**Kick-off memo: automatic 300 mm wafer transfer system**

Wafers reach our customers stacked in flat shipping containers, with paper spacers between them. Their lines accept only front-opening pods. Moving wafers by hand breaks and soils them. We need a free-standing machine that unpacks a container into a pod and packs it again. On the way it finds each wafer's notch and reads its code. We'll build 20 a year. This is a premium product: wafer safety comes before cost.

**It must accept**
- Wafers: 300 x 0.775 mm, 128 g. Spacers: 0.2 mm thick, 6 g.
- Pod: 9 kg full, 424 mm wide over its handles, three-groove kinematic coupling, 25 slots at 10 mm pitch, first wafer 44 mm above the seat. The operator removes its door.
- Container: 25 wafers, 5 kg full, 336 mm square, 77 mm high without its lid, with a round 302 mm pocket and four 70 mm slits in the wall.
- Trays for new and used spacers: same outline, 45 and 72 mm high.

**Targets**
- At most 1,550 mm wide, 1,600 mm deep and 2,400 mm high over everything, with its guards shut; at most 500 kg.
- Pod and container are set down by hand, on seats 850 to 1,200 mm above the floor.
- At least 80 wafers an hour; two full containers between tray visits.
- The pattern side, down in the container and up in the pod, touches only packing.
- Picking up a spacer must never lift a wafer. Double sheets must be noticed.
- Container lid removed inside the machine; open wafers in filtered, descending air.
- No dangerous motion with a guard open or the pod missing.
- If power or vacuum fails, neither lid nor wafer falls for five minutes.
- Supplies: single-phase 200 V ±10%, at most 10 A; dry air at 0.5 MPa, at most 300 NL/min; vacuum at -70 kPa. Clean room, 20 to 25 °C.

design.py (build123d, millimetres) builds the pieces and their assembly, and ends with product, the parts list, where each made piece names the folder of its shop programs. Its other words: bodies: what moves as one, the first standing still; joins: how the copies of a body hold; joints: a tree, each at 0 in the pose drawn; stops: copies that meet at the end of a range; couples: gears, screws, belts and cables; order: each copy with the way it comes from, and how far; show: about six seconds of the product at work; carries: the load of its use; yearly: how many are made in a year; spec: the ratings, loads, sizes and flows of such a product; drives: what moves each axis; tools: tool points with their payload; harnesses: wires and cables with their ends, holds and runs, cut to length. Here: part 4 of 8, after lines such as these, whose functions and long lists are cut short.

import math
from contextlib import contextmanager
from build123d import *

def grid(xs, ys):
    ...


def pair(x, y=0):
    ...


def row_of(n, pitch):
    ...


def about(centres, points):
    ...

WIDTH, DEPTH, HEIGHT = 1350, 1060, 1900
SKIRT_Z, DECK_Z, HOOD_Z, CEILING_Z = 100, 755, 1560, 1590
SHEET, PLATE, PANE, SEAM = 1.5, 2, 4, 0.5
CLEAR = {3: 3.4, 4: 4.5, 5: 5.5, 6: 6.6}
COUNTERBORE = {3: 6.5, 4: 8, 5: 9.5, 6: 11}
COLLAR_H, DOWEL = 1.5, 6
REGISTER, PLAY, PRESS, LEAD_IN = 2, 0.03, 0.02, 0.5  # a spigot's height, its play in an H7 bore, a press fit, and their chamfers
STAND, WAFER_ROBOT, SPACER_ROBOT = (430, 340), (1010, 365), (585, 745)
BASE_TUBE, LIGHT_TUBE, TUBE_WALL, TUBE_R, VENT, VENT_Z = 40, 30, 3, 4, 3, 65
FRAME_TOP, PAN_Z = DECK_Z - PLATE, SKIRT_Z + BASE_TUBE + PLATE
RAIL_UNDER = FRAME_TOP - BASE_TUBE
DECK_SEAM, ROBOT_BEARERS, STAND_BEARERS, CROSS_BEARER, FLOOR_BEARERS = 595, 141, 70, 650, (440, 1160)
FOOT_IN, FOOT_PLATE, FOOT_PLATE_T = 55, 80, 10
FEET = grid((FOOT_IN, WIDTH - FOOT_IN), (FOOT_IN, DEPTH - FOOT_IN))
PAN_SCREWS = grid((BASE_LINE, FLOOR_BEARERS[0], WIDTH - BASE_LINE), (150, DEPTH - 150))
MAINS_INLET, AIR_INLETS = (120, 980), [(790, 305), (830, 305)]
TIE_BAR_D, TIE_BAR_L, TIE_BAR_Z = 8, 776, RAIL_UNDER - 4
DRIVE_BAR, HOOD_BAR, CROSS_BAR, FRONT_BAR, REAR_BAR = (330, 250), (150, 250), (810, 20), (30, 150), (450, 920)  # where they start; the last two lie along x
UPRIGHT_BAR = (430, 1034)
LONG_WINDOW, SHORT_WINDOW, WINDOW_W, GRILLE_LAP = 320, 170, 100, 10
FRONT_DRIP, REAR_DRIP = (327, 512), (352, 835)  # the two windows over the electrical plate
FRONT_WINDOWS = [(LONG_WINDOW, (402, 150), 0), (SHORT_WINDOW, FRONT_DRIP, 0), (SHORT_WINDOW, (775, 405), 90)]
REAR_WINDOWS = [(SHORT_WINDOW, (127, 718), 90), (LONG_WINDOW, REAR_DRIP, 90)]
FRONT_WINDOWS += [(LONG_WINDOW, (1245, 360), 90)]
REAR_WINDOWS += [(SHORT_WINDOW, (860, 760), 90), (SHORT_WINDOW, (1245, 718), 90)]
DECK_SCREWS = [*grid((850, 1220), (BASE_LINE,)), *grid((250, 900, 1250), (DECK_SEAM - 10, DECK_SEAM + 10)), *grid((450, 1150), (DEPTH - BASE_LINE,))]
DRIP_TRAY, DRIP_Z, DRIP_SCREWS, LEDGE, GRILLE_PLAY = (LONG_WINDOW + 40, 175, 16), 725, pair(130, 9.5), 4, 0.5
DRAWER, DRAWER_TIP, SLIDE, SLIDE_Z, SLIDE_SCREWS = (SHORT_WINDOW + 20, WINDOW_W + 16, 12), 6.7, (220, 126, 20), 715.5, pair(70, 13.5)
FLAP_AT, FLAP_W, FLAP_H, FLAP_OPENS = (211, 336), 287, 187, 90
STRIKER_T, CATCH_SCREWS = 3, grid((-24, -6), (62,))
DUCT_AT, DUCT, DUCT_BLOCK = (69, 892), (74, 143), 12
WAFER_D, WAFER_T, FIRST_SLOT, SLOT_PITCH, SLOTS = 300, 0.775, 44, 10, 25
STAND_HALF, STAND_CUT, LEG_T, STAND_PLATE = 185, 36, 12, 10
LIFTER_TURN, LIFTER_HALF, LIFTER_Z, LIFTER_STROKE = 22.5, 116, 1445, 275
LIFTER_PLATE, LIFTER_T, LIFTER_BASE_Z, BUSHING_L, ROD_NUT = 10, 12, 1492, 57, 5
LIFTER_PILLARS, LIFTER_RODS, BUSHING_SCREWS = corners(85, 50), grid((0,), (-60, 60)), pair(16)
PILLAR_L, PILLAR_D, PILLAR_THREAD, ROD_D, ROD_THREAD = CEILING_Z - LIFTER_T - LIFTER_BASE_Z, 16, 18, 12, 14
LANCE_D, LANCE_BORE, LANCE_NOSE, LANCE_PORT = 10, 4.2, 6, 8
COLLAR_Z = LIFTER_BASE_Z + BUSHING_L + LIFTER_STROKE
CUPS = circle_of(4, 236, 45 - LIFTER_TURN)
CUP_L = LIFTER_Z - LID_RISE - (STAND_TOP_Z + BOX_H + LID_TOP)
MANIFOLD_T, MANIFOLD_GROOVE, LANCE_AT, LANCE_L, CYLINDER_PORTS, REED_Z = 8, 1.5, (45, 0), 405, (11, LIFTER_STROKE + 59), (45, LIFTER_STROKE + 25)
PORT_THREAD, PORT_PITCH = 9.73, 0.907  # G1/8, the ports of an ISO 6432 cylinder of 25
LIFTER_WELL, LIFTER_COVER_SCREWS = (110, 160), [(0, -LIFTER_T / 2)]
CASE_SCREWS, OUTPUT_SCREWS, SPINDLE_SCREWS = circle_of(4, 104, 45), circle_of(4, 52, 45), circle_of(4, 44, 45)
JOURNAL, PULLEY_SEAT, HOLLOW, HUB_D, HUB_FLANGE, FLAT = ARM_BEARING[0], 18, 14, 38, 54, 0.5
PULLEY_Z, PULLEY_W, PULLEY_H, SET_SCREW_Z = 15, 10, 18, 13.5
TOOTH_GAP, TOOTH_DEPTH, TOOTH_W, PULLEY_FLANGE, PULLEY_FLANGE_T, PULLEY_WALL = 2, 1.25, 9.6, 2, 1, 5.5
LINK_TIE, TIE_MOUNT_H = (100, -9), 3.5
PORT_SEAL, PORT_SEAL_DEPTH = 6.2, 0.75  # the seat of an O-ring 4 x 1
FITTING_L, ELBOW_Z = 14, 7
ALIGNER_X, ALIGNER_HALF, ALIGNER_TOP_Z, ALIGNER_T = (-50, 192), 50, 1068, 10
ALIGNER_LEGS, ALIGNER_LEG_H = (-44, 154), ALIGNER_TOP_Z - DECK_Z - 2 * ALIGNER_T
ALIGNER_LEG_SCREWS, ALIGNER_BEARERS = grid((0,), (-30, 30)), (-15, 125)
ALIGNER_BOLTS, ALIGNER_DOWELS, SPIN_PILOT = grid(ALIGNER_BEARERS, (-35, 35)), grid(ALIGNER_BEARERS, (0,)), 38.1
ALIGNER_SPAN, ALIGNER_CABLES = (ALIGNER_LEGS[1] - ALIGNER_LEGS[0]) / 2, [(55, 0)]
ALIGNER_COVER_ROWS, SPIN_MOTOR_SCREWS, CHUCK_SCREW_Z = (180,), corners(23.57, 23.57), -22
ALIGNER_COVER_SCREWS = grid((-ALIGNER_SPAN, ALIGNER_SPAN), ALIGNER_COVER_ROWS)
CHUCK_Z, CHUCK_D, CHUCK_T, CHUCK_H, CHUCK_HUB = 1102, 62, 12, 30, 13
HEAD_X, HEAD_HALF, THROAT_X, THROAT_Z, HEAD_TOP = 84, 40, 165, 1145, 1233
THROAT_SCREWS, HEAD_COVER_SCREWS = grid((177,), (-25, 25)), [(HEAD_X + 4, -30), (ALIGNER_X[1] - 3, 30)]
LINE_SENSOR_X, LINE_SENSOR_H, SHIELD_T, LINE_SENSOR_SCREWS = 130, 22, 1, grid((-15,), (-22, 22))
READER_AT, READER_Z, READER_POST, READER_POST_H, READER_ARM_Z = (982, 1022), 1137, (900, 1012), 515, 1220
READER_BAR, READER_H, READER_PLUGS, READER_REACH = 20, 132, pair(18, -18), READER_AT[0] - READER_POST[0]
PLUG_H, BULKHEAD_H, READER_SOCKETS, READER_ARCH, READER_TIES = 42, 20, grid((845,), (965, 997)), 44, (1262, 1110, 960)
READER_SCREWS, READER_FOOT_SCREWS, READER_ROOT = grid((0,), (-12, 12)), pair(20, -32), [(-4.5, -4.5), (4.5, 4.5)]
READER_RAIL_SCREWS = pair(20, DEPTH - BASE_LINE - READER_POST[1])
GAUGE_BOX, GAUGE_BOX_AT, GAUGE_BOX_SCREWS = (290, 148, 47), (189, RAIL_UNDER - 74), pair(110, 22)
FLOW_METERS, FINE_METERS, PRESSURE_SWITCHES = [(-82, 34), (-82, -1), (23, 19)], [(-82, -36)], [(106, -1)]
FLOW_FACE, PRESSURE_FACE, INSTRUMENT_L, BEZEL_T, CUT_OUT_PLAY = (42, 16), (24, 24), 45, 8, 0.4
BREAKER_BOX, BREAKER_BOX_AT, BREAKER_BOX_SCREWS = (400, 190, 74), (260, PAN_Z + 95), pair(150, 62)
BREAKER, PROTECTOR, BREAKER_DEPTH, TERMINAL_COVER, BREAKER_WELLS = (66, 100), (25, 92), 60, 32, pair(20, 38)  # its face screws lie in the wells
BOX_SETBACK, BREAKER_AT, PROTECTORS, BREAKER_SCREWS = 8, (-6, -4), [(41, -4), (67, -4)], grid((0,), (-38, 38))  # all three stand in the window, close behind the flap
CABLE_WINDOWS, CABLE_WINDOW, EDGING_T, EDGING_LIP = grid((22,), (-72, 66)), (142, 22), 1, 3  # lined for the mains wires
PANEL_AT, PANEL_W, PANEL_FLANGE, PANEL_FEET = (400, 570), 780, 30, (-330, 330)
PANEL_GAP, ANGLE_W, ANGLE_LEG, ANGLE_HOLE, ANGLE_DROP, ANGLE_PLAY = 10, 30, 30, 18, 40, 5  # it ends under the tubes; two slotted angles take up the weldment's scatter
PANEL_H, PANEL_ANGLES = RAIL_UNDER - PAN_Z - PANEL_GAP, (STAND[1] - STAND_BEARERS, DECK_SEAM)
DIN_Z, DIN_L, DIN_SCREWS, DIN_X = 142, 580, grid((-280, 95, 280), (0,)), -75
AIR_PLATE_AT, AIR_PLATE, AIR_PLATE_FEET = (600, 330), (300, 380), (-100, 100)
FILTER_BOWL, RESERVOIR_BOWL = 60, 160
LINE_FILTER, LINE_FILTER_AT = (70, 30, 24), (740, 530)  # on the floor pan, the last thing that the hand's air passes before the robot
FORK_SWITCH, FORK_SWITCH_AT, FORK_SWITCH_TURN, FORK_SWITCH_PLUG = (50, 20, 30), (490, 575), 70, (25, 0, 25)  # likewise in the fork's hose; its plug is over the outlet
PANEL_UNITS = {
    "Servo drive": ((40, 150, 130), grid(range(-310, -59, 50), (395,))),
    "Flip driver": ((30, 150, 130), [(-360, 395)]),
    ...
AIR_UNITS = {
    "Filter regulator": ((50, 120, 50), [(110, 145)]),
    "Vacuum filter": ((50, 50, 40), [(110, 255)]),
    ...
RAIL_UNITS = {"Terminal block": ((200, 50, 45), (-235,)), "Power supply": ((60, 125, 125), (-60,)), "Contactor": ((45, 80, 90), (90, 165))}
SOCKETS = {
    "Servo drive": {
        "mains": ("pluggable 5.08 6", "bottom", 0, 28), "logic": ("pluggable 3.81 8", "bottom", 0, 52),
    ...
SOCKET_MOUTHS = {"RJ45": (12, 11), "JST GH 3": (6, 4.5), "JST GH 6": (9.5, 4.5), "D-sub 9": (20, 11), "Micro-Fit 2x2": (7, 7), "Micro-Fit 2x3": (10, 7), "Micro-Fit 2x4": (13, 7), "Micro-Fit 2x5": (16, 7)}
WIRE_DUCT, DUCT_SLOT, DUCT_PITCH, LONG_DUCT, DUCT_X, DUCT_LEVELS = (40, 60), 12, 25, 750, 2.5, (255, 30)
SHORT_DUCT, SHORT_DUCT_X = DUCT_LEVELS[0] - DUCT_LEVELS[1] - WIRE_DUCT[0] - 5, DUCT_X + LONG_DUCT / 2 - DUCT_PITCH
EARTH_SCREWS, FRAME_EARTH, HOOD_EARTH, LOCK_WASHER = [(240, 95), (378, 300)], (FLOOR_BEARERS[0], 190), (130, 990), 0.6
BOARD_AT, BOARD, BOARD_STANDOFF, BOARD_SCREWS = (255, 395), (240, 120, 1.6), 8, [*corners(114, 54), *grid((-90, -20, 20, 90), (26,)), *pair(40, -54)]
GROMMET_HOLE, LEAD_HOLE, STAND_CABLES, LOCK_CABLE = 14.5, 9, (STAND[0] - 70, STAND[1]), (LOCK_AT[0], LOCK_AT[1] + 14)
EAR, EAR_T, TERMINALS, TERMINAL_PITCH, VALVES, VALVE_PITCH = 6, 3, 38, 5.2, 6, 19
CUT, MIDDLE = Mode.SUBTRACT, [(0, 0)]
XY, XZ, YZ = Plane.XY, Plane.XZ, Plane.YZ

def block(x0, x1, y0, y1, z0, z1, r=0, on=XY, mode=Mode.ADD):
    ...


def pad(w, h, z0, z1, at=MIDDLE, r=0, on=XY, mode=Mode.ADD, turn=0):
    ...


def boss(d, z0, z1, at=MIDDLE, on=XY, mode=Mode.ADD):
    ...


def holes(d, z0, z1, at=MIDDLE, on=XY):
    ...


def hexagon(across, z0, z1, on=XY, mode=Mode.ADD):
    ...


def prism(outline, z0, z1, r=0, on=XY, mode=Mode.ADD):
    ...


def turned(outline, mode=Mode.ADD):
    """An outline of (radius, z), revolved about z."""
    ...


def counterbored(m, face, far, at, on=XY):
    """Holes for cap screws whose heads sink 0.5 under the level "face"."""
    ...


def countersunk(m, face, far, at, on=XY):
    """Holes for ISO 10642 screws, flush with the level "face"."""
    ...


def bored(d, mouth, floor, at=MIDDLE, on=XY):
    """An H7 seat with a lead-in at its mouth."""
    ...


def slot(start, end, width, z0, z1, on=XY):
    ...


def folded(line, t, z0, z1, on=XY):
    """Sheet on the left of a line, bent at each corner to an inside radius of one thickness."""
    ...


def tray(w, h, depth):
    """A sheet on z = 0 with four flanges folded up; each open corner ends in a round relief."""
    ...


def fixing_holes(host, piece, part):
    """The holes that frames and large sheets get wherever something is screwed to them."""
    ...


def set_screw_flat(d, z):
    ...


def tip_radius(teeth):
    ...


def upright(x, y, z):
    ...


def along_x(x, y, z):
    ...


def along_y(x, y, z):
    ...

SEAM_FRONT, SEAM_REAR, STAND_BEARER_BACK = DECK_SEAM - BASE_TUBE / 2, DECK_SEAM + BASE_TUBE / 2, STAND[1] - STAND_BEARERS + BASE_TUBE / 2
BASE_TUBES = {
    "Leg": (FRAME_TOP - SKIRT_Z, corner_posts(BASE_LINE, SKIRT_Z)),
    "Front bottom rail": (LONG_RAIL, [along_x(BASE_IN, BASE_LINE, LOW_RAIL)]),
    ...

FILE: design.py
# ---------------------------------------------------------------- lid lifter
def make_lifter_top():
    with BuildPart() as part:
        half = LIFTER_HALF - SHEET
        pad(2 * half, 2 * half, -LIFTER_T, 0, r=3)
        pad(*LIFTER_WELL, -LIFTER_T, 0, r=12, mode=CUT)
        holes(CLEAR[6], -LIFTER_T, 0, LIFTER_PILLARS)
        for side, on in grid((-1, 1), (XZ, YZ)):
            holes(4, side * half, side * (half - 10), LIFTER_COVER_SCREWS, on)
    return part.part


def make_lifter_cover():
    """One of two angles that meet at the corners, hanging from z = 0."""
    with BuildPart() as part:
        half = LIFTER_HALF
        folded([(half, SHEET + SEAM - half), (half, half), (-half, half)], SHEET, LIFTER_Z + LIFTER_PLATE + 1.5 - CEILING_Z, -SEAM)
        holes(CLEAR[4], 0, half, LIFTER_COVER_SCREWS, YZ)
        holes(CLEAR[4], -half, 0, LIFTER_COVER_SCREWS, XZ)
    return part.part


def make_lifter_pillar():
    with BuildPart() as part:
        boss(PILLAR_D, 0, PILLAR_L)
        chamfer(part.edges().filter_by(GeomType.CIRCLE), LEAD_IN)
        holes(6, 0, PILLAR_THREAD)
        holes(6, PILLAR_L - PILLAR_THREAD, PILLAR_L)
    return part.part


def make_lifter_base():
    with BuildPart() as part:
        pad(196, 170, -LIFTER_T, 0, r=10)
        holes(22, -LIFTER_T, 0)  # M22x1.5 for the cylinder's nose
        holes(14, -LIFTER_T, 0, LIFTER_RODS)
        holes(4, -LIFTER_T, 0, about(LIFTER_RODS, BUSHING_SCREWS))
        holes(40, -LIFTER_T, 0, pair(52))  # the vacuum lance passes
        counterbored(6, -LIFTER_T, 0, LIFTER_PILLARS)
    return part.part


def make_lifter_plate():
    with BuildPart() as part:
        pad(2 * LIFTER_HALF, 2 * LIFTER_HALF, 0, LIFTER_PLATE, r=3)
        holes(10.5, 0, LIFTER_PLATE)  # the piston rod, between two nuts
        holes(24, 0, ROD_NUT)
        holes(CLEAR[6], 0, LIFTER_PLATE, LIFTER_RODS)
        holes(5, 0, LIFTER_PLATE, CUPS)
    return part.part


def make_cup_manifold():
    """Bonded on the lifter's plate; the groove under it leads from the lance to the four cups."""
    with BuildPart() as part:
        side = math.dist(*CUPS[:2])
        spur = (side / 2 / math.cos(math.radians(LIFTER_TURN)), 0)
        with BuildSketch() as sketch:
            RectangleRounded(side + 9, side + 9, 4.5, rotation=-LIFTER_TURN)
            RectangleRounded(side - 17, side - 17, 6, rotation=-LIFTER_TURN, mode=CUT)
            SlotCenterPoint((Vector(LANCE_AT) + Vector(spur) - (5, 0)) / 2, LANCE_AT, 17)
            fillet(sketch.vertices().sort_by_distance(spur)[:2], 5)
        extrude(amount=MANIFOLD_T)
        for start, end in [*zip(CUPS, CUPS[1:] + CUPS[:1]), (LANCE_AT, spur)]:
            slot(start, end, 4, 0, MANIFOLD_GROOVE)
        pad(10, 10, 0, MANIFOLD_GROOVE, [LANCE_AT], r=3, mode=CUT)
        holes(8, 0, MANIFOLD_T, [LANCE_AT])  # M8x1
    return part.part


def make_vacuum_lance():
    """Rises and falls with the cups, so that their hose stays up in the hood. Its nose is M8x1, set in thread sealant; its port is M5."""
    with BuildPart() as part:
        r, bore = LANCE_D / 2, LANCE_BORE / 2
        turned([(bore, -LANCE_NOSE), (3.4, -LANCE_NOSE), (4, 0.6 - LANCE_NOSE), (4, -1.5), (3.3, -1.5), (3.3, 0), (r, 0), (r, LANCE_L), (bore, LANCE_L)])
        holes(5, LANCE_L - LANCE_PORT, LANCE_L)
    return part.part


def make_guide_rod():
    with BuildPart() as part:
        boss(ROD_D, 0, COLLAR_Z + 14 - LIFTER_Z - LIFTER_PLATE)
        chamfer(part.edges().filter_by(GeomType.CIRCLE), LEAD_IN)
        holes(6, 0, ROD_THREAD)
    return part.part


def make_ball_bushing():
    with BuildPart() as part:
        boss(42, 0, 6)
        pad(42, 27, 0, 6, mode=Mode.INTERSECT)
        boss(21, 6, BUSHING_L)
        holes(12.04, 0, BUSHING_L)
        holes(CLEAR[4], 0, 6, BUSHING_SCREWS)
    return part.part


def make_stop_collar():
    with BuildPart() as part:
        boss(22, 0, 12)
        holes(12, 0, 12)
        holes(4, 0, 11, [(0, 6)], YZ)
    return part.part


def make_lid_cylinder():
    with BuildPart() as part:
        boss(22, -LIFTER_T, 0)
        boss(27, 0, LIFTER_STROKE + 70)
        for z in (0, LIFTER_STROKE + 48):
            boss(32, z, z + 22)
            pad(16, 18, 12, 17, [(0, z + 11)], on=YZ)
        holes(PORT_THREAD, 11, 17, grid((0,), CYLINDER_PORTS), YZ)
        holes(2.5, 0, 11, grid((0,), CYLINDER_PORTS), YZ)
        pad(8, 24, -21, -12, grid((0,), REED_Z), on=YZ)  # reed switches
        holes(10.05, -LIFTER_T, LIFTER_STROKE + 40)
        holes(4, LIFTER_STROKE, CYLINDER_PORTS[1] + 2)
    return part.part


def make_speed_controller():
    """The hose leaves toward +x; the needle's knob is on top."""
    with BuildPart() as part:
        boss(PORT_THREAD, -5, 0)
        hexagon(13, 0, 2.5)
        boss(12, 2.5, ELBOW_Z + 6)
        boss(8, ELBOW_Z + 6, ELBOW_Z + 16)
        boss(7.8, 0, FITTING_L, [(0, ELBOW_Z)], YZ)
        holes(2.5, -5, ELBOW_Z + 2)
        holes(2.4, 0, FITTING_L, [(0, ELBOW_Z)], YZ)
    return part.part


def make_lid_cylinder_rod():
    with BuildPart() as part:
        boss(10, LIFTER_Z - LIFTER_BASE_Z, LIFTER_STROKE + 40)
    return part.part


def make_suction_cup():
    with BuildPart() as part:
        turned([(1, 8), (2.5, 8), (2.5, 0), (7, 0), (7, -7), (5, -7), (5, 8 - CUP_L), (8, 3 - CUP_L), (8, -CUP_L), (6.5, -CUP_L), (1, 4 - CUP_L)])
    return part.part


# ---------------------------------------------------------------- aligner and reader
def aligner_leg_ends():
    return about(grid(ALIGNER_LEGS, (0,)), ALIGNER_LEG_SCREWS)


def make_aligner_foot():
    with BuildPart() as part:
        block(*ALIGNER_X, -ALIGNER_HALF, ALIGNER_HALF, 0, ALIGNER_T, r=3)
        holes(CLEAR[6], 0, ALIGNER_T, ALIGNER_BOLTS)
        holes(DOWEL - PRESS, 0, ALIGNER_T, ALIGNER_DOWELS)
        holes(30, 0, ALIGNER_T, ALIGNER_CABLES)
        countersunk(4, 0, ALIGNER_T, aligner_leg_ends())
    return part.part


def make_aligner_leg():
    with BuildPart() as part:
        pad(LEG_T, 2 * ALIGNER_HALF, 0, ALIGNER_LEG_H)
        holes(4, 0, 13, ALIGNER_LEG_SCREWS)
        holes(4, ALIGNER_LEG_H - 13, ALIGNER_LEG_H, ALIGNER_LEG_SCREWS)
        holes(14, -LEG_T / 2, LEG_T / 2, [(0, ALIGNER_LEG_H - 16)], YZ)  # the emitter's lead
        for side in (-1, 1):
            holes(4, side * ALIGNER_HALF, side * (ALIGNER_HALF - 10), grid((0,), ALIGNER_COVER_ROWS), XZ)
    return part.part


def make_aligner_cover():
    with BuildPart() as part:
        block(-ALIGNER_SPAN - LEG_T / 2, ALIGNER_SPAN + LEG_T / 2, 0, ALIGNER_LEG_H, 0, SHEET)
        holes(CLEAR[4], 0, SHEET, ALIGNER_COVER_SCREWS)
    return part.part

def make_aligner_top():
    with BuildPart() as part:
        block(*ALIGNER_X, -ALIGNER_HALF, ALIGNER_HALF, -ALIGNER_T, 0, r=3)
        bored(SPIN_PILOT, -ALIGNER_T, REGISTER - ALIGNER_T)  # NEMA 23 pilot
        holes(14, -ALIGNER_T, 0, [(0, 0), (LINE_SENSOR_X, 0), (THROAT_SCREWS[0][0], 0)])
        countersunk(4, 0, -ALIGNER_T, aligner_leg_ends() + SPIN_MOTOR_SCREWS)
        holes(CLEAR[5], -ALIGNER_T, 0, THROAT_SCREWS)
        holes(4, -ALIGNER_T, 0, about([(LINE_SENSOR_X, 0)], LINE_SENSOR_SCREWS))
    return part.part


def make_spin_motor_case():
    with BuildPart() as part:
        pad(57, 57, -56, 0, r=4)
        boss(SPIN_PILOT - PLAY, 0, 1.6)
        boss(22, -80, -56)  # rotary vacuum union
        holes(10.1, -30, 1.6)
        holes(4, -80, -30)
        holes(4, -8, 0, SPIN_MOTOR_SCREWS)
    return part.part


def make_spin_motor_shaft():
    with BuildPart() as part:
        boss(10 - PLAY, -30, 32)
        set_screw_flat(10, CHUCK_Z + CHUCK_SCREW_Z + ALIGNER_T - ALIGNER_TOP_Z)
        holes(4, -30, 32)
    return part.part


def make_chuck():
    """Its face lies on z = 0; vacuum comes up the motor's shaft, past an O-ring on its end, into a cross and a ring."""
    with BuildPart() as part:
        r, seal = CHUCK_D / 2, PORT_SEAL_DEPTH - CHUCK_T
        bore = [(5 + LEAD_IN, -CHUCK_H), (5, LEAD_IN - CHUCK_H), (5, -CHUCK_T), (PORT_SEAL / 2, -CHUCK_T), (PORT_SEAL / 2, seal), (1.5, seal)]
        turned([(1.5, 0), (r - LEAD_IN, 0), (r, -LEAD_IN), (r, -CHUCK_T), (CHUCK_HUB, -CHUCK_T), (CHUCK_HUB, -CHUCK_H), *bore])
        with BuildSketch():
            Circle(26.5)
            Circle(23.5, mode=CUT)
            with PolarLocations(0, 2, angular_range=180):
                Rectangle(50, 3)
            Circle(4)
        extrude(amount=-0.5, mode=CUT)
        holes(4, 0, CHUCK_HUB, [(0, CHUCK_SCREW_Z)], YZ)
    return part.part


def make_aligner_column():
    with BuildPart() as part:
        throat, bore = THROAT_Z - ALIGNER_TOP_Z, THROAT_SCREWS[0][0]
        block(THROAT_X, ALIGNER_X[1], -HEAD_HALF, HEAD_HALF, 0, throat)
        holes(14, 0, throat, [(bore, 0)])
        holes(5, 0, 14, THROAT_SCREWS)
        holes(5, throat - 14, throat, THROAT_SCREWS)
    return part.part


def make_light_shield():
    with BuildPart() as part:
        block(-HEAD_HALF, HEAD_HALF, LINE_SENSOR_H, THROAT_Z - ALIGNER_TOP_Z - SEAM, -SHIELD_T, 0)
    return part.part


def make_aligner_head():
    """The floor and front of the overhanging head, with the slit for the line of light."""
    with BuildPart() as part:
        half, top = HEAD_HALF - SHEET, HEAD_TOP - THROAT_Z - SHEET
        block(HEAD_X, ALIGNER_X[1], -half, half, 0, top)
        chamfer(part.edges().filter_by(Axis.X).group_by(Axis.Z)[-1], 1)  # clears the cover's bends
        block(HEAD_X + 8, ALIGNER_X[1] - 6, -half, half, ALIGNER_T, top, mode=CUT)
        pad(30, 6, 0, ALIGNER_T, [(WAFER_D / 2 - 4, 0)], r=2.5, mode=CUT)
        holes(14, 0, ALIGNER_T, [(THROAT_SCREWS[0][0], 0)])
        holes(CLEAR[5], 0, ALIGNER_T, THROAT_SCREWS)
        holes(4, 0, ALIGNER_T, about([(LINE_SENSOR_X, 0)], LINE_SENSOR_SCREWS))
        holes(3, top - 8, top, HEAD_COVER_SCREWS)
    return part.part


def make_head_cover():
    with BuildPart() as part:
        top = HEAD_TOP - THROAT_Z
        folded([(HEAD_HALF, 0), (HEAD_HALF, top), (-HEAD_HALF, top), (-HEAD_HALF, 0)], SHEET, HEAD_X, ALIGNER_X[1], YZ)
        holes(CLEAR[3], top - SHEET, top, HEAD_COVER_SCREWS)
    return part.part


def make_line_sensor():
    with BuildPart() as part:
        pad(66, 60, 0, LINE_SENSOR_H, r=3)
        for z in (0, LINE_SENSOR_H - 1):
            pad(28, 4, z, z + 1, [(WAFER_D / 2 - 4 - LINE_SENSOR_X, 0)], mode=CUT)
        counterbored(4, LINE_SENSOR_H, 0, LINE_SENSOR_SCREWS)
    return part.part


def make_reader_foot():
    with BuildPart() as part:
        block(-30, 30, -42, 36, 0, ALIGNER_T, r=3)
        holes(CLEAR[5], 0, ALIGNER_T, READER_FOOT_SCREWS + READER_RAIL_SCREWS)
        countersunk(5, 0, ALIGNER_T, READER_ROOT)
    return part.part


def make_reader_post():
    with BuildPart() as part:
        pad(READER_BAR, READER_BAR, 0, READER_POST_H)
        holes(5, 0, 13, READER_ROOT)
        holes(4, -10, 10, about([(0, READER_ARM_Z - DECK_Z - ALIGNER_T)], READER_SCREWS), XZ)
    return part.part


def make_reader_arm():
    with BuildPart() as part:
        block(-READER_REACH - 20, 10, -22, 22, 0, 4, r=3)
        holes(CLEAR[4], 0, 4, about(grid((0, -READER_REACH), (0,)), READER_SCREWS))
    return part.part


def make_code_reader():
    """Its back lies on y = 0, and it looks down at the wafer's rim."""
    with BuildPart() as part:
        block(-33, 33, -37, 0, 0, READER_H, r=4)
        pad(40, 20, 0, 1, [(0, -20)], mode=CUT)
        holes(12, READER_H - 8, READER_H, READER_PLUGS)
        holes(4, 0, 9, about([(0, READER_ARM_Z - READER_Z)], READER_SCREWS), XZ)
    return part.part


def make_reader_plug():
    with BuildPart() as part:
        turned([(0, -8), (6, -8), (6, 10), (9, 12), (9, 26), (6, 28), (4, PLUG_H), (0, PLUG_H)])
    return part.part


# ---------------------------------------------------------------- controls
def make_gauge_box():
    with BuildPart() as part:
        tray(*GAUGE_BOX)
        for (w, h), at in ((FLOW_FACE, FLOW_METERS + FINE_METERS), (PRESSURE_FACE, PRESSURE_SWITCHES)):
            pad(w + CUT_OUT_PLAY, h + CUT_OUT_PLAY, 0, SHEET, at, mode=CUT)
        fixing_holes("controls", "Gauge box", part)
    return part.part


def make_instrument(w, h):
    """The panel's face lies on z = 0. It has a display and two keys, and two spring clips catch behind the panel."""
    face, side = BEZEL_T - 1, h / 2
    with BuildPart() as part:
        pad(w, h, -INSTRUMENT_L, face, r=1)
        pad(w - 12, h - 5, face - 0.5, face, [(-3, 0)], mode=CUT)
        pad(4, 4, face, BEZEL_T, grid((w / 2 - 4.5,), (-3.5, 3.5)), r=1)
        for way in (-1, 1):
            pad(12, 2.5, -20, 0, [(0, way * (side - 1.25))], mode=CUT)
            clip = [(side, -20), (side, -8), (side + 0.8, -3), (side + 0.8, -SHEET), (side - 1, -SHEET), (side - 1, -20)]
            prism([(way * y, z) for y, z in clip], -5, 5, on=YZ)
    return part.part


def make_bezel(w, h):
    with BuildPart() as part:
        pad(w + 15, h + 14, 0, BEZEL_T, r=2)
        chamfer(part.edges().group_by(Axis.Z)[-1], 1)
        pad(w, h, 0, BEZEL_T, r=1, mode=CUT)
    return part.part


def make_breaker_box():
    with BuildPart() as part:
        tray(*BREAKER_BOX)
        pad(*CABLE_WINDOW, 0, SHEET, CABLE_WINDOWS, r=8, mode=CUT)
        fixing_holes("controls", "Breaker box", part)
    return part.part


def make_window_edging():
    with BuildPart() as part:
        w, h = CABLE_WINDOW
        pad(w, h, 0, SHEET, r=8)
        for z in (-EDGING_T, SHEET):
            pad(w + 2 * EDGING_LIP, h + 2 * EDGING_LIP, z, z + EDGING_T, r=8 + EDGING_LIP)
        pad(w - 2 * EDGING_T, h - 2 * EDGING_T, -EDGING_T, SHEET + EDGING_T, r=8 - EDGING_T, mode=CUT)
    return part.part


def make_breaker(w, h, wells=()):
    with BuildPart() as part:
        pad(w, h, 0, BREAKER_DEPTH, r=1)
        pad(round(0.7 * w), 44, BREAKER_DEPTH, BREAKER_DEPTH + 4, r=2)
        pad(10, 12, BREAKER_DEPTH, BREAKER_DEPTH + 16, [(0, 6)], r=2)
        holes(4, 0, 8, BREAKER_SCREWS)
        if wells:
            holes(COUNTERBORE[3], BREAKER_DEPTH - 5, BREAKER_DEPTH, wells)
    return part.part


def make_terminal_cover(w, h):
    """Keeps fingers from the terminals at one end of a breaker; the wires leave at its back."""
    with BuildPart() as part:
        block(-w / 2, w / 2, h / 2, h / 2 + TERMINAL_COVER, 2 * EDGING_T, BREAKER_DEPTH)
        block(SHEET - w / 2, w / 2 - SHEET, h / 2, h / 2 + TERMINAL_COVER - SHEET, 0, BREAKER_DEPTH - SHEET, mode=CUT)
    return part.part


def make_circuit_protector():
    body, cover = make_breaker(*PROTECTOR), make_terminal_cover(*PROTECTOR)
    with BuildPart() as part:
        add([body, cover, Rot(0, 0, 180) * cover])
    return part.part


def make_electrical_plate():
    """Its face lies on z = 0; it stands on its lower flange, and the upper one stiffens it."""
    with BuildPart() as part:
        folded([(0, PANEL_FLANGE), (0, -PLATE), (PANEL_H, -PLATE), (PANEL_H, PANEL_FLANGE)], PLATE, -PANEL_W / 2, PANEL_W / 2, YZ)
        fixing_holes("controls", "Electrical plate", part)
    return part.part


def make_plate_angle():
    """Its short leg lies under a tube at z = 0, and its slotted leg against the electrical plate's back at x = 0."""
    with BuildPart() as part:
        folded([(ANGLE_LEG, 0), (0, 0), (0, -ANGLE_DROP - 3 * ANGLE_PLAY)], PLATE, -ANGLE_W / 2, ANGLE_W / 2, XZ)
        holes(CLEAR[5], -PLATE, 0, [(ANGLE_HOLE, 0)])
        slot((0, ANGLE_PLAY - ANGLE_DROP), (0, -ANGLE_PLAY - ANGLE_DROP), CLEAR[4], 0, PLATE, YZ)
    return part.part


def make_air_plate():
    with BuildPart() as part:
        folded([(0, PANEL_FLANGE), (0, -PLATE), (AIR_PLATE[1], -PLATE)], PLATE, -AIR_PLATE[0] / 2, AIR_PLATE[0] / 2, YZ)
        fixing_holes("controls", "Air plate", part)
    return part.part


def ears(height):
    return grid((0,), (-height / 2 - EAR, height / 2 + EAR))


def socket_place(piece, name):
    """The middle of a socket's mouth on a unit, with z outward and x along its row."""
    (w, h, depth), _ = (PANEL_UNITS | AIR_UNITS | RAIL_UNITS)[piece]
    _, face, a, b = SOCKETS[piece][name]
    at, row, out = {
        "top": ((a, h / 2, b), (1, 0, 0), (0, 1, 0)),
        "bottom": ((a, -h / 2, b), (1, 0, 0), (0, -1, 0)),
        "left": ((-w / 2, a, b), (0, 1, 0), (-1, 0, 0)),
        "right": ((w / 2, a, b), (0, 1, 0), (1, 0, 0)),
        "front": ((a, b, depth), (1, 0, 0), (0, 0, 1)),
    }[face]
    return Plane(at, row, out)


def socket_mouths(piece):
    for name, (plug, *_) in SOCKETS[piece].items():
        face = socket_place(piece, name)
        if plug == "fitting":
            holes(4, -8, 0, on=face)
        elif plug == "ferrule":
            pad(38, 5, -2, 0, on=face, mode=CUT)
        elif plug in SOCKET_MOUTHS:
            pad(*SOCKET_MOUTHS[plug], -2, 0, on=face, mode=CUT)
        else:
            _, pitch, poles = plug.split()
            pad(float(pitch) * int(poles), 2 * float(pitch), -6, 0, on=face, mode=CUT)


def mounting_foot(piece):
    """The back of a unit, with its two ears. Returns the unit's sizes."""
    (w, h, depth), _ = (PANEL_UNITS | AIR_UNITS)[piece]
    pad(w, h + 4 * EAR, 0, EAR_T, r=2)
    holes(CLEAR[4], 0, EAR_T, ears(h))
    return w, h, depth


def make_plate_unit(piece, vents=False):
    with BuildPart() as part:
        w, h, depth = mounting_foot(piece)
        pad(w, h, 0, depth, r=2)
        if vents:
            pad(3, 4, -h / 2, h / 2, grid((1.5 - w / 2, w / 2 - 1.5), range(12, depth - 10, 8)), on=XZ, mode=CUT)
            pad(w - 10, 14, depth - 1, depth, [(0, h / 2 - 15)], mode=CUT)  # status display
        socket_mouths(piece)
    return part.part


def make_filter_regulator():
    """Its knob is on top and its gauge in front; the bowl hangs under the body and ends in a drain."""
    with BuildPart() as part:
        w, h, depth = mounting_foot("Filter regulator")
        *_, level, axis = SOCKETS["Filter regulator"]["in"]
        pad(w, 36, 0, depth, [(0, level)], r=3)
        for d, low, high in ((28, level, h / 2), (36, level, level + 24), (42, 10 - h / 2, level), (12, -h / 2, level)):
            boss(d, -high, -low, [(0, axis)], XZ)
        boss(32, depth, depth + 14, [(0, level)])
        holes(28, depth + 12, depth + 14, [(0, level)])
        socket_mouths("Filter regulator")
    return part.part


def make_bowl_unit(piece, bowl):
    """A ported head with a round bowl in front."""
    with BuildPart() as part:
        w, h, depth = mounting_foot(piece)
        pad(w, h, 0, depth, r=3)
        boss(w - 2, depth, depth + bowl)
        fillet(part.edges().group_by(Axis.Z)[-1], 6)
        socket_mouths(piece)
    return part.part


def make_vacuum_filter():
    return make_bowl_unit("Vacuum filter", FILTER_BOWL)


def make_lid_reservoir():
    """Behind its check valve it feeds the cups' valve alone. When its switch falls under 55 kPa the lid is set down; 0.14 NL are left then, at twice the grip that the lid needs."""
    return make_bowl_unit("Lid reservoir", RESERVOIR_BOWL)


def make_line_unit(length, w, h):
    """Stands in a hose, with a port at each end."""
    with BuildPart() as part:
        pad(w, h, -length / 2, length / 2, [(0, h / 2)], r=4, on=YZ)
        pad(16, w + 4 * EAR, 0, EAR_T, r=2)
        holes(CLEAR[4], 0, EAR_T, ears(w))
        holes(4, -length / 2, length / 2, [(0, h / 2)], YZ)
    return part.part


def make_valve_manifold():
    """The valves stand side by side on the ported base, each with its coil and hand override; the lid's has a second coil."""
    with BuildPart() as part:
        w, h, depth = mounting_foot("Valve manifold")
        stations = row_of(VALVES, VALVE_PITCH)
        pad(w, h, 0, depth, r=2)
        pad(VALVE_PITCH - 1, 52, depth, depth + 16, grid(stations, (0,)))
        pad(VALVE_PITCH - 3, 26, depth, depth + 22, grid(stations, (39,)) + [(stations[-1], -39)])
        holes(5, depth + 14, depth + 16, grid(stations, (18,)))
        socket_mouths("Valve manifold")
    return part.part


def make_mounting_rail():
    with BuildPart() as part:
        half = [(13.5, 0), (13.5, 6.5), (17.5, 6.5), (17.5, 7.5), (12.5, 7.5), (12.5, 1)]
        prism(half + [(-y, z) for y, z in half[::-1]], -DIN_L / 2, DIN_L / 2, on=YZ)
        holes(CLEAR[4], 0, 1, DIN_SCREWS)
    return part.part


def rail_unit(piece):
    """A housing that clips on the rail. Returns its sizes."""
    (w, h, depth), _ = RAIL_UNITS[piece]
    pad(w, h, 4, depth, r=2)
    pad(w, 35, 6.5, 7.5, mode=CUT)
    pad(w, 33.6, 4, 6.5, mode=CUT)
    socket_mouths(piece)
    return w, h, depth


def make_terminal_block():
    with BuildPart() as part:
        _, h, depth = rail_unit("Terminal block")
        pad(0.6, h, depth - 0.6, depth, grid(row_of(TERMINALS - 1, TERMINAL_PITCH), (0,)), mode=CUT)
        pad(3, 4, depth - 3, depth, grid(row_of(TERMINALS, TERMINAL_PITCH), (-19, 0, 19)), mode=CUT)  # release buttons and bridge shaft
    return part.part


def make_power_supply():
    with BuildPart() as part:
        w, h, depth = rail_unit("Power supply")
        pad(3, 4, 60, depth - 10, grid(row_of(8, 6), (-h / 2, h / 2)), mode=CUT)  # vents
        holes(4, depth - 2, depth, pair(w / 4, 20))  # lamp and trimmer
    return part.part


def make_contactor():
    """Three poles, a break contact and the coil have their screws in the steps at both ends."""
    with BuildPart() as part:
        w, h, depth = rail_unit("Contactor")
        step = depth - 25
        pad(w, 32, step, depth, grid((0,), (-h / 2, h / 2)), mode=CUT)
        holes(5.5, step - 6, step, grid(row_of(5, 8), (8 - h / 2, h / 2 - 8)))
        pad(12, 8, depth - 2, depth, mode=CUT)  # shows the armature
    return part.part


def duct_screws(length):
    return pair(length / 2 - 40)


def make_wire_duct(length, junction=0):
    """Where the short duct meets a long one, a finger is broken out on that side."""
    with BuildPart() as part:
        w, h = WIRE_DUCT
        slots = length // DUCT_PITCH
        pad(length, w, 0, h)
        pad(length, w + 1.2, h - 2, h)
        pad(length, w - 3, 2, h, mode=CUT)
        pad(DUCT_SLOT, w + 2, 10, h, [(DUCT_PITCH * (k - (slots - 1) / 2), 0) for k in range(slots)], mode=CUT)
        if junction:
            pad(w - 3, w / 2, 2, h, [(SHORT_DUCT_X - DUCT_X, junction * w / 2)], mode=CUT)
        holes(CLEAR[4], 0, 2, duct_screws(length))
    return part.part


def make_duct_lid(length):
    """Its lips snap under the beads of the duct's fingers."""
    with BuildPart() as part:
        w, h = WIRE_DUCT
        pad(length, w + 4, h - 4, h + 1.5)
        pad(length, w + 1.3, h - 2.1, h, mode=CUT)
        pad(length, w + 0.2, h - 4, h, mode=CUT)
    return part.part


def make_io_board():
    with BuildPart() as part:
        pad(*BOARD[:2], 0, BOARD[2], r=3)
        holes(3.2, 0, BOARD[2], BOARD_SCREWS)
    return part.part


def make_board_standoff():
    with BuildPart() as part:
        boss(3, -5, 0)
        hexagon(5.5, 0, BOARD_STANDOFF)
        holes(3, 1, BOARD_STANDOFF)
    return part.part


def make_grommet(t):
    """For a sheet that lies under z = 0."""
    with BuildPart() as part:
        r = GROMMET_HOLE / 2
        turned([(5.5, 1.5), (8, 1.5), (9.5, 0), (r, 0), (r, -t), (8.2, -t), (7, -t - 1.5), (5.5, -t - 1.5)])
    return part.part


def make_tie_mount(size):
    """The bundle lies along x, on its bridge."""
    with BuildPart() as part:
        pad(size, size, 0, 1)
        pad(9, 4, 1, TIE_MOUNT_H)
        pad(5, 4, 1, TIE_MOUNT_H - 1, mode=CUT)
    return part.part


def make_bulkhead(m, across, bore):
    with BuildPart() as part:
        boss(m, -BULKHEAD_H, 10)
        hexagon(across, -6, 0)
        holes(bore, -BULKHEAD_H, 10)
    return part.part


def make_deck_socket():
    with BuildPart() as part:
        add(make_bulkhead(20, 24, 12))
        boss(12, 9 - BULKHEAD_H, 1)
        boss(8, -BULKHEAD_H, 10)
    return part.part


# ---------------------------------------------------------------- fitting: every copy's place, body and step, in the order of assembly
UP, DOWN, TO_LEFT, TO_RIGHT, TO_FRONT, TO_REAR = (0, 0, 1), (0, 0, -1), (-1, 0, 0), (1, 0, 0), (0, -1, 0), (0, 1, 0)
OVER, ON_XZ, ON_YZ = Rot(180, 0, 0), XZ.location, YZ.location
PLACES, BODIES, ORDER, JOINS = {}, {"frame": []}, [], []
JOINTS, STOPS, COUPLES, DRIVES, EARTHS = [], [], [], [], []
FIXINGS = {host: [] for host in ("frame", "shelf", "pan", "deck", "ceiling", "controls")}
COLLARS = {host: {} for host in ("pan", "deck", "ceiling")}
BENCHES = [ORDER]
# How far a piece travels on its way in
SHORT_WAY = 40
TRAVELS = {"Left apron": 200, "Right apron": 200, "Shelf side cover": 20}


def facing(x, y, turn, z=0):
    """An upright face: x along it, y up, z outward. Unturned, it looks to the front."""
    return Pos(x, y, z) * Rot(0, 0, turn) * ON_XZ


FRONT, RIGHT, REAR, LEFT = facing(0, 0, 0), facing(WIDTH, 0, 90), facing(WIDTH, DEPTH, 180), facing(0, DEPTH, 270)
PAN, DECK, CEILING = Pos(0, 0, PAN_Z), Pos(0, 0, DECK_Z), Pos(0, 0, CEILING_Z)
DUCT_FOOT, DUCT_HEAD = DECK * Pos(*DUCT_AT), CEILING * Pos(*DUCT_AT) * OVER


def outward(place, way=UP):
    return [round(v, 6) for v in (place * Pos(*way)).position - place.position]


def spots(frame, at, z=0, turn=Location()):
    return [frame * Pos(x, y, z) * turn for x, y in at]


def put(piece, places, way=UP, body="frame", together=False, travel=None):
    """Places copies of a piece as the next step, or together with the step before, and returns their names."""
    places = places if isinstance(places, list) else [places]
    known = PLACES.setdefault(piece, [])
    names = [f"{piece}-{len(known) + k + 1}" for k in range(len(places))]
    known += places
    BODIES.setdefault(body, []).extend(names)
    if together:
        BENCHES[-1][-1]["put"] += names
    else:
        BENCHES[-1].append({"put": list(names), "from": way, "travel": travel or TRAVELS.get(piece, SHORT_WAY)})
    return names


@contextmanager
def bench(name, way=UP, travel=100):
    """What is put inside is built aside, and then goes in as one."""
    BENCHES.append([])
    yield
    steps = BENCHES.pop()
    BENCHES[-1] += [{"group": name, "steps": steps}, {"put": [f"@{name}"], "from": way, "travel": travel}]


def leads(copies, *path):
    """The last step's way in has several straight moves, given from its place outward."""
    BENCHES[-1][-1] = {"put": copies, "path": path}


def screws(head, m, length, frame, at, z=0, under=False, body="frame", into=None, through=None, travel=None):
    """Screws whose heads bear on the level z of a frame, from above or from under it."""
    seats = spots(frame, at, z, OVER if under else Location())
    for host, d in ((into, m), (through, CLEAR[m])):
        if host:
            FIXINGS[host] += [(d, length, seat) for seat in seats]
    if into in COLLARS:
        COLLARS[into].setdefault((m, outward(seats[0], DOWN)[2]), []).extend((seat.position.X, seat.position.Y) for seat in seats)
    return put(f"{head} screw M{m}x{length}", seats, outward(seats[0]), body, travel=travel or length + 8)


def nuts(piece, frame, at, z, body="frame"):
    put(piece, spots(frame, at, z, OVER), outward(frame, DOWN), body)


def join(kind, copies, others):
    JOINS.extend([a, b, kind] for a in copies for b in others)


def joint(name, kind, on, moves, place, way=UP, **words):
    JOINTS.append({"name": name, "type": kind, "on": on, "moves": moves, "at": list(place.position), "axis": outward(place, way), **words})


def fit_grommets(piece, sheet, face, at):
    join("snap", put(piece, spots(face, at), outward(face)), sheet)


def fit_tie_mounts(piece, on, places, body="frame"):
    """They are self-adhesive."""
    join("glue", put(piece, places, outward(places[0]), body), on)


def fit_earths(face, at, **words):
    """Each has a screw of its own, and a toothed washer that bites into the metal."""
    put("Earth lock washer", spots(face, at), outward(face))
    EARTHS.extend(screws("Button", 5, 8, face, at, LOCK_WASHER, **words))


def fit_dowels(piece, plate, station, at):
    """They are tight in a station's plate and slide into reamed holes of the frame, so that it goes back where the robots were taught."""
    seats = spots(DECK * Pos(*station), at)
    for host, d in (("deck", CLEAR[DOWEL]), ("frame", DOWEL + PLAY)):
        FIXINGS[host] += [(d, 10, seat) for seat in seats]
    join("press", put(piece, [seat * Pos(0, 0, -10) for seat in seats], DOWN), plate)


def weld_tubes(tubes, size, done):
    """Puts a cutting list together and welds each tube, by fillet and butt seams, to those that it meets."""
    for piece, (length, places) in tubes.items():
        for name, place in zip(put(piece, places), places):
            ends = (place * Pos(-size / 2, -size / 2, 0)).position, (place * Pos(size / 2, size / 2, length)).position
            spans = [sorted(span) for span in zip(*ends)]
            for other, others in done.items():
                shared = sorted(min(a[1], b[1]) - max(a[0], b[0]) for a, b in zip(spans, others))
                if shared[0] > -0.1 and shared[1] > 5:
                    join("weld", [name], [other])
            done[name] = spans
    return done


def fit_base():
    weld_tubes(BASE_TUBES, BASE_TUBE, {})
    plates = put("Foot plate", spots(Location(), FEET, SKIRT_Z), DOWN)
    for plate, (x, y) in zip(plates, FEET):
        join("weld", [plate], [f"Side bottom rail-{1 + (x > WIDTH / 2)}", "Rear bottom rail-1" if y > DEPTH / 2 else "Front bottom rail-1"])
    bars = put("Tie bar", [along_y(*at, TIE_BAR_Z) for at in (DRIVE_BAR, HOOD_BAR, CROSS_BAR)], DOWN)
    bars += put("Tie bar", [along_x(*at, TIE_BAR_Z) for at in (FRONT_BAR, REAR_BAR)], DOWN)
    bars += put("Upright tie bar", upright(*UPRIGHT_BAR, SKIRT_Z + BASE_TUBE), TO_REAR)
    left = ["Stand bearer-1", "Middle rail-1", "Rear top rail-1"]
    tubes = [left, left, ["Front top rail-1", "Middle rail-1"], ["Side top rail-1", bars[2]], ["Spacer robot bearer-1", "Aligner bearer-2"], ["Rear top rail-1", "Rear bottom rail-1"]]
    for bar, under in zip(bars, tubes):
        join("weld", [bar], under)
    for k, at in enumerate(FEET, 1):
        with bench(f"foot {k}", DOWN):
            put("Levelling foot", Pos(*at))
            put("Foot nut", Pos(*at, SKIRT_Z - FOOT_PLATE_T) * OVER)
    leads(put("Floor pan", PAN), (0, 0, 5), (-WIDTH - SHORT_WAY, 0, 0))
    screws("Button", 5, 8, PAN, PAN_SCREWS, into="frame", through="pan")
    for piece, nut, at in (("Mains gland", "Gland nut", [MAINS_INLET]), ("Bulkhead union", "Union nut", AIR_INLETS)):
        put(piece, spots(PAN, at, -PLATE), DOWN)
        put(nut, spots(PAN, at))


def fit_plate_units(plate, units):
    for piece, ((_, h, _), at) in units.items():
        put(piece, spots(plate, at), outward(plate))
        screws("Button", 4, 8, plate, about(at, ears(h)), EAR_T, into="controls")


def fit_controls():
    panel = facing(*PANEL_AT, 270, PAN_Z)
    with bench("electrical plate", TO_REAR, 900):
        put("Electrical plate", panel)
        rail = put("Mounting rail", panel * Pos(DIN_X, DIN_Z), TO_LEFT)
        for piece, (_, at) in RAIL_UNITS.items():
            join("clamp", put(piece, spots(panel, grid(at, (DIN_Z,))), TO_FRONT), rail)
        screws("Button", 4, 8, panel * Pos(DIN_X, DIN_Z), DIN_SCREWS, 1, into="controls")
        fit_plate_units(panel, PANEL_UNITS)
    line = PANEL_AT[0] - PANEL_FLANGE / 2
    screws("Button", 5, 8, PAN, [(line, PANEL_AT[1] + y) for y in PANEL_FEET], PLATE, into="pan", through="controls")
    for angle in spots(Location(), grid((PANEL_AT[0] + PLATE,), PANEL_ANGLES), RAIL_UNDER):
        leads(put("Plate angle", angle), (SHORT_WAY, 0, 0), (0, 0, -SHORT_WAY), (WIDTH, 0, 0))
        screws("Button", 5, 8, angle, [(ANGLE_HOLE, 0)], -PLATE, under=True, into="frame")
        screws("Button", 4, 8, angle * ON_YZ, [(0, -ANGLE_DROP)], PLATE, into="controls")
    ducts = [(f"{level} wire duct", panel * Pos(DUCT_X, z), LONG_DUCT) for level, z in zip(("Upper", "Lower"), DUCT_LEVELS)]
    ducts += [("Short wire duct", panel * Pos(SHORT_DUCT_X, sum(DUCT_LEVELS) / 2) * Rot(0, 0, 90), SHORT_DUCT)]
    for piece, place, length in ducts:
        put(piece, place, TO_LEFT)
        screws("Button", 4, 8, place, duct_screws(length), 2, into="controls")
    board = panel * Pos(*BOARD_AT)
    FIXINGS["controls"] += [(3, PLATE, seat) for seat in spots(board, BOARD_SCREWS)]
    put("Board standoff", spots(board, BOARD_SCREWS), TO_LEFT)
    put("IO board", board * Pos(0, 0, BOARD_STANDOFF), TO_LEFT)
    screws("Button", 3, 8, board, BOARD_SCREWS, BOARD_STANDOFF + BOARD[2])
    fit_earths(panel, EARTH_SCREWS, through="controls")
    nuts("Nut M5", panel, EARTH_SCREWS, -PLATE)
    fit_earths(PAN, [FRAME_EARTH], into="frame", through="pan")
    air = facing(*AIR_PLATE_AT, 0, PAN_Z)
    with bench("air plate", TO_FRONT):
        put("Air plate", air)
        fit_plate_units(air, AIR_UNITS)
    screws("Button", 5, 8, PAN, about([AIR_PLATE_AT], grid(AIR_PLATE_FEET, (-PANEL_FLANGE / 2,))), PLATE, into="pan", through="controls")
    put("Line filter", PAN * Pos(*LINE_FILTER_AT))
    screws("Button", 4, 8, PAN * Pos(*LINE_FILTER_AT), ears(LINE_FILTER[1]), EAR_T, into="pan")
    switch = PAN * Pos(*FORK_SWITCH_AT) * Rot(0, 0, FORK_SWITCH_TURN)
    put("Fork vacuum switch", switch)
    leads(screws("Button", 4, 8, switch, ears(FORK_SWITCH[1]), EAR_T, into="pan"), (0, 0, 2 * SHORT_WAY), (WIDTH, 0, 0))  # in under the middle rail

    gauges = FRONT * Pos(*GAUGE_BOX_AT, -BOX_SETBACK - GAUGE_BOX[2])
    with bench("gauge box", TO_FRONT):
        box = put("Gauge box", gauges)
        for piece, bezel, at in (("Flow meter", "Flow bezel", FLOW_METERS), ("Fine flow meter", "Fine flow bezel", FINE_METERS), ("Pressure switch", "Pressure bezel", PRESSURE_SWITCHES)):
            join("snap", put(piece, spots(gauges, at, SHEET), TO_FRONT, travel=2 * INSTRUMENT_L), box)
            put(bezel, spots(gauges, at, SHEET), together=True)
    screws("Button", 5, 8, Pos(GAUGE_BOX_AT[0], 0), GAUGE_BOX_SCREWS, RAIL_UNDER - SHEET, under=True, into="frame", through="controls")
    breakers = FRONT * Pos(*BREAKER_BOX_AT, -BOX_SETBACK - BREAKER_BOX[2])
    with bench("breaker box", TO_FRONT):
        fit_grommets("Window edging", put("Breaker box", breakers), breakers, CABLE_WINDOWS)
        main = breakers * Pos(*BREAKER_AT, SHEET)
        put("Main breaker", main, TO_FRONT)
        put("Breaker terminal cover", [main, main * Rot(0, 0, 180)], together=True)
        put("Circuit protector", spots(breakers, PROTECTORS, SHEET), TO_FRONT)
        screws("Button", 4, 8, breakers, about([BREAKER_AT, *PROTECTORS], BREAKER_SCREWS), under=True, through="controls")
    screws("Button", 5, 8, PAN * Pos(BREAKER_BOX_AT[0], 0), BREAKER_BOX_SCREWS, SHEET, into="pan", through="controls")
    catch = PAN * Pos(FLAP_AT[0], 0, SHEET)
    put("Flap catch", catch, TO_FRONT)
    screws("Button", 4, 8, catch, CATCH_SCREWS, PLATE, into="pan", through="controls", travel=SHORT_WAY)
    for piece, place, length in ducts:
        join("snap", put("Long duct lid", place, TO_LEFT) if length == LONG_DUCT else put("Short duct lid", place, TO_LEFT), [f"{piece}-1"])


def fit_grilles(deck, windows):
    """They are spot welded round their laps."""
    for length, at, turn in windows:
        piece = "Grille ledge" if at == REAR_DRIP else "Long grille" if length == LONG_WINDOW else "Short grille"
        join("weld", put(piece, DECK * Pos(*at, -PLATE) * Rot(0, 0, turn), DOWN), deck)


def fit_deck():
    front = Pos(FRONT_DRIP[0] + (DRAWER[0] - SLIDE[0]) / 2 + SHEET + SEAM, SEAM_FRONT, SLIDE_Z)
    rear = Pos(SPACER_ROBOT[0] - ROBOT_BEARERS - BASE_TUBE / 2, REAR_DRIP[1], DRIP_Z) * Rot(0, 0, -90)
    for piece, wall, width, at in (("Tray slide", front, SLIDE[1], SLIDE_SCREWS), ("Rear drip tray", rear, DRIP_TRAY[1], DRIP_SCREWS)):
        put(piece, wall * Pos(0, -width / 2))
        screws("Button", 5, 8, wall * ON_XZ, at, SHEET, into="frame")
    with bench("front deck"):
        deck = put("Front deck", DECK)
        fit_grilles(deck, FRONT_WINDOWS)
        fit_grommets("Grommet", deck, DECK, [LOCK_CABLE, STAND_CABLES])
    with bench("rear deck"):
        fit_grilles(put("Rear deck", DECK), REAR_WINDOWS)
        put("Deck socket", spots(DECK, READER_SOCKETS, turn=OVER))
        nuts("Gland nut", DECK, READER_SOCKETS, -PLATE)
    screws("Button", 5, 8, DECK, DECK_SCREWS, into="frame", through="deck")


def fit_bearing(kind, place, way, inner, outer, preload=0):
    put(f"{kind} bearing inner", place * Pos(0, 0, -preload), way, inner)
    return put(f"{kind} bearing outer", place, body=outer, together=True)


def fit_actuator(face, turned_face, holder, driven):
    """An actuator under a plate, with its output up through it. Its encoder is absolute, so the axis has no home switch."""
    case = put("Actuator case", face, DOWN, holder)
    output = put("Actuator output", turned_face, body=driven, together=True)
    screws("Cap", 5, 16, face, CASE_SCREWS, -8, under=True, body=holder)
    return case + output


def fit_pulley(piece, place, bore, way, body, teeth):
    """The set screw times it, and retaining compound of a grade that a puller undoes carries the torque: 55 N m on the smaller seat.
    Where the hub is down in the link, the screw comes in under the flange."""
    pulley, radial = put(piece, place, way, body), place * ON_YZ
    screw = screws("Set", 4, 5, radial, [(0, SET_SCREW_Z)], bore / 2 - FLAT + 5, body=body)
    if way == UP:
        leads(screw, outward(radial, (0, 0, PULLEY_WALL + 1)), (0, 0, 0.7), outward(radial, (0, 0, tip_radius(teeth) - bore / 2 - PULLEY_FLANGE)), (0, 0, SHORT_WAY))
    return pulley
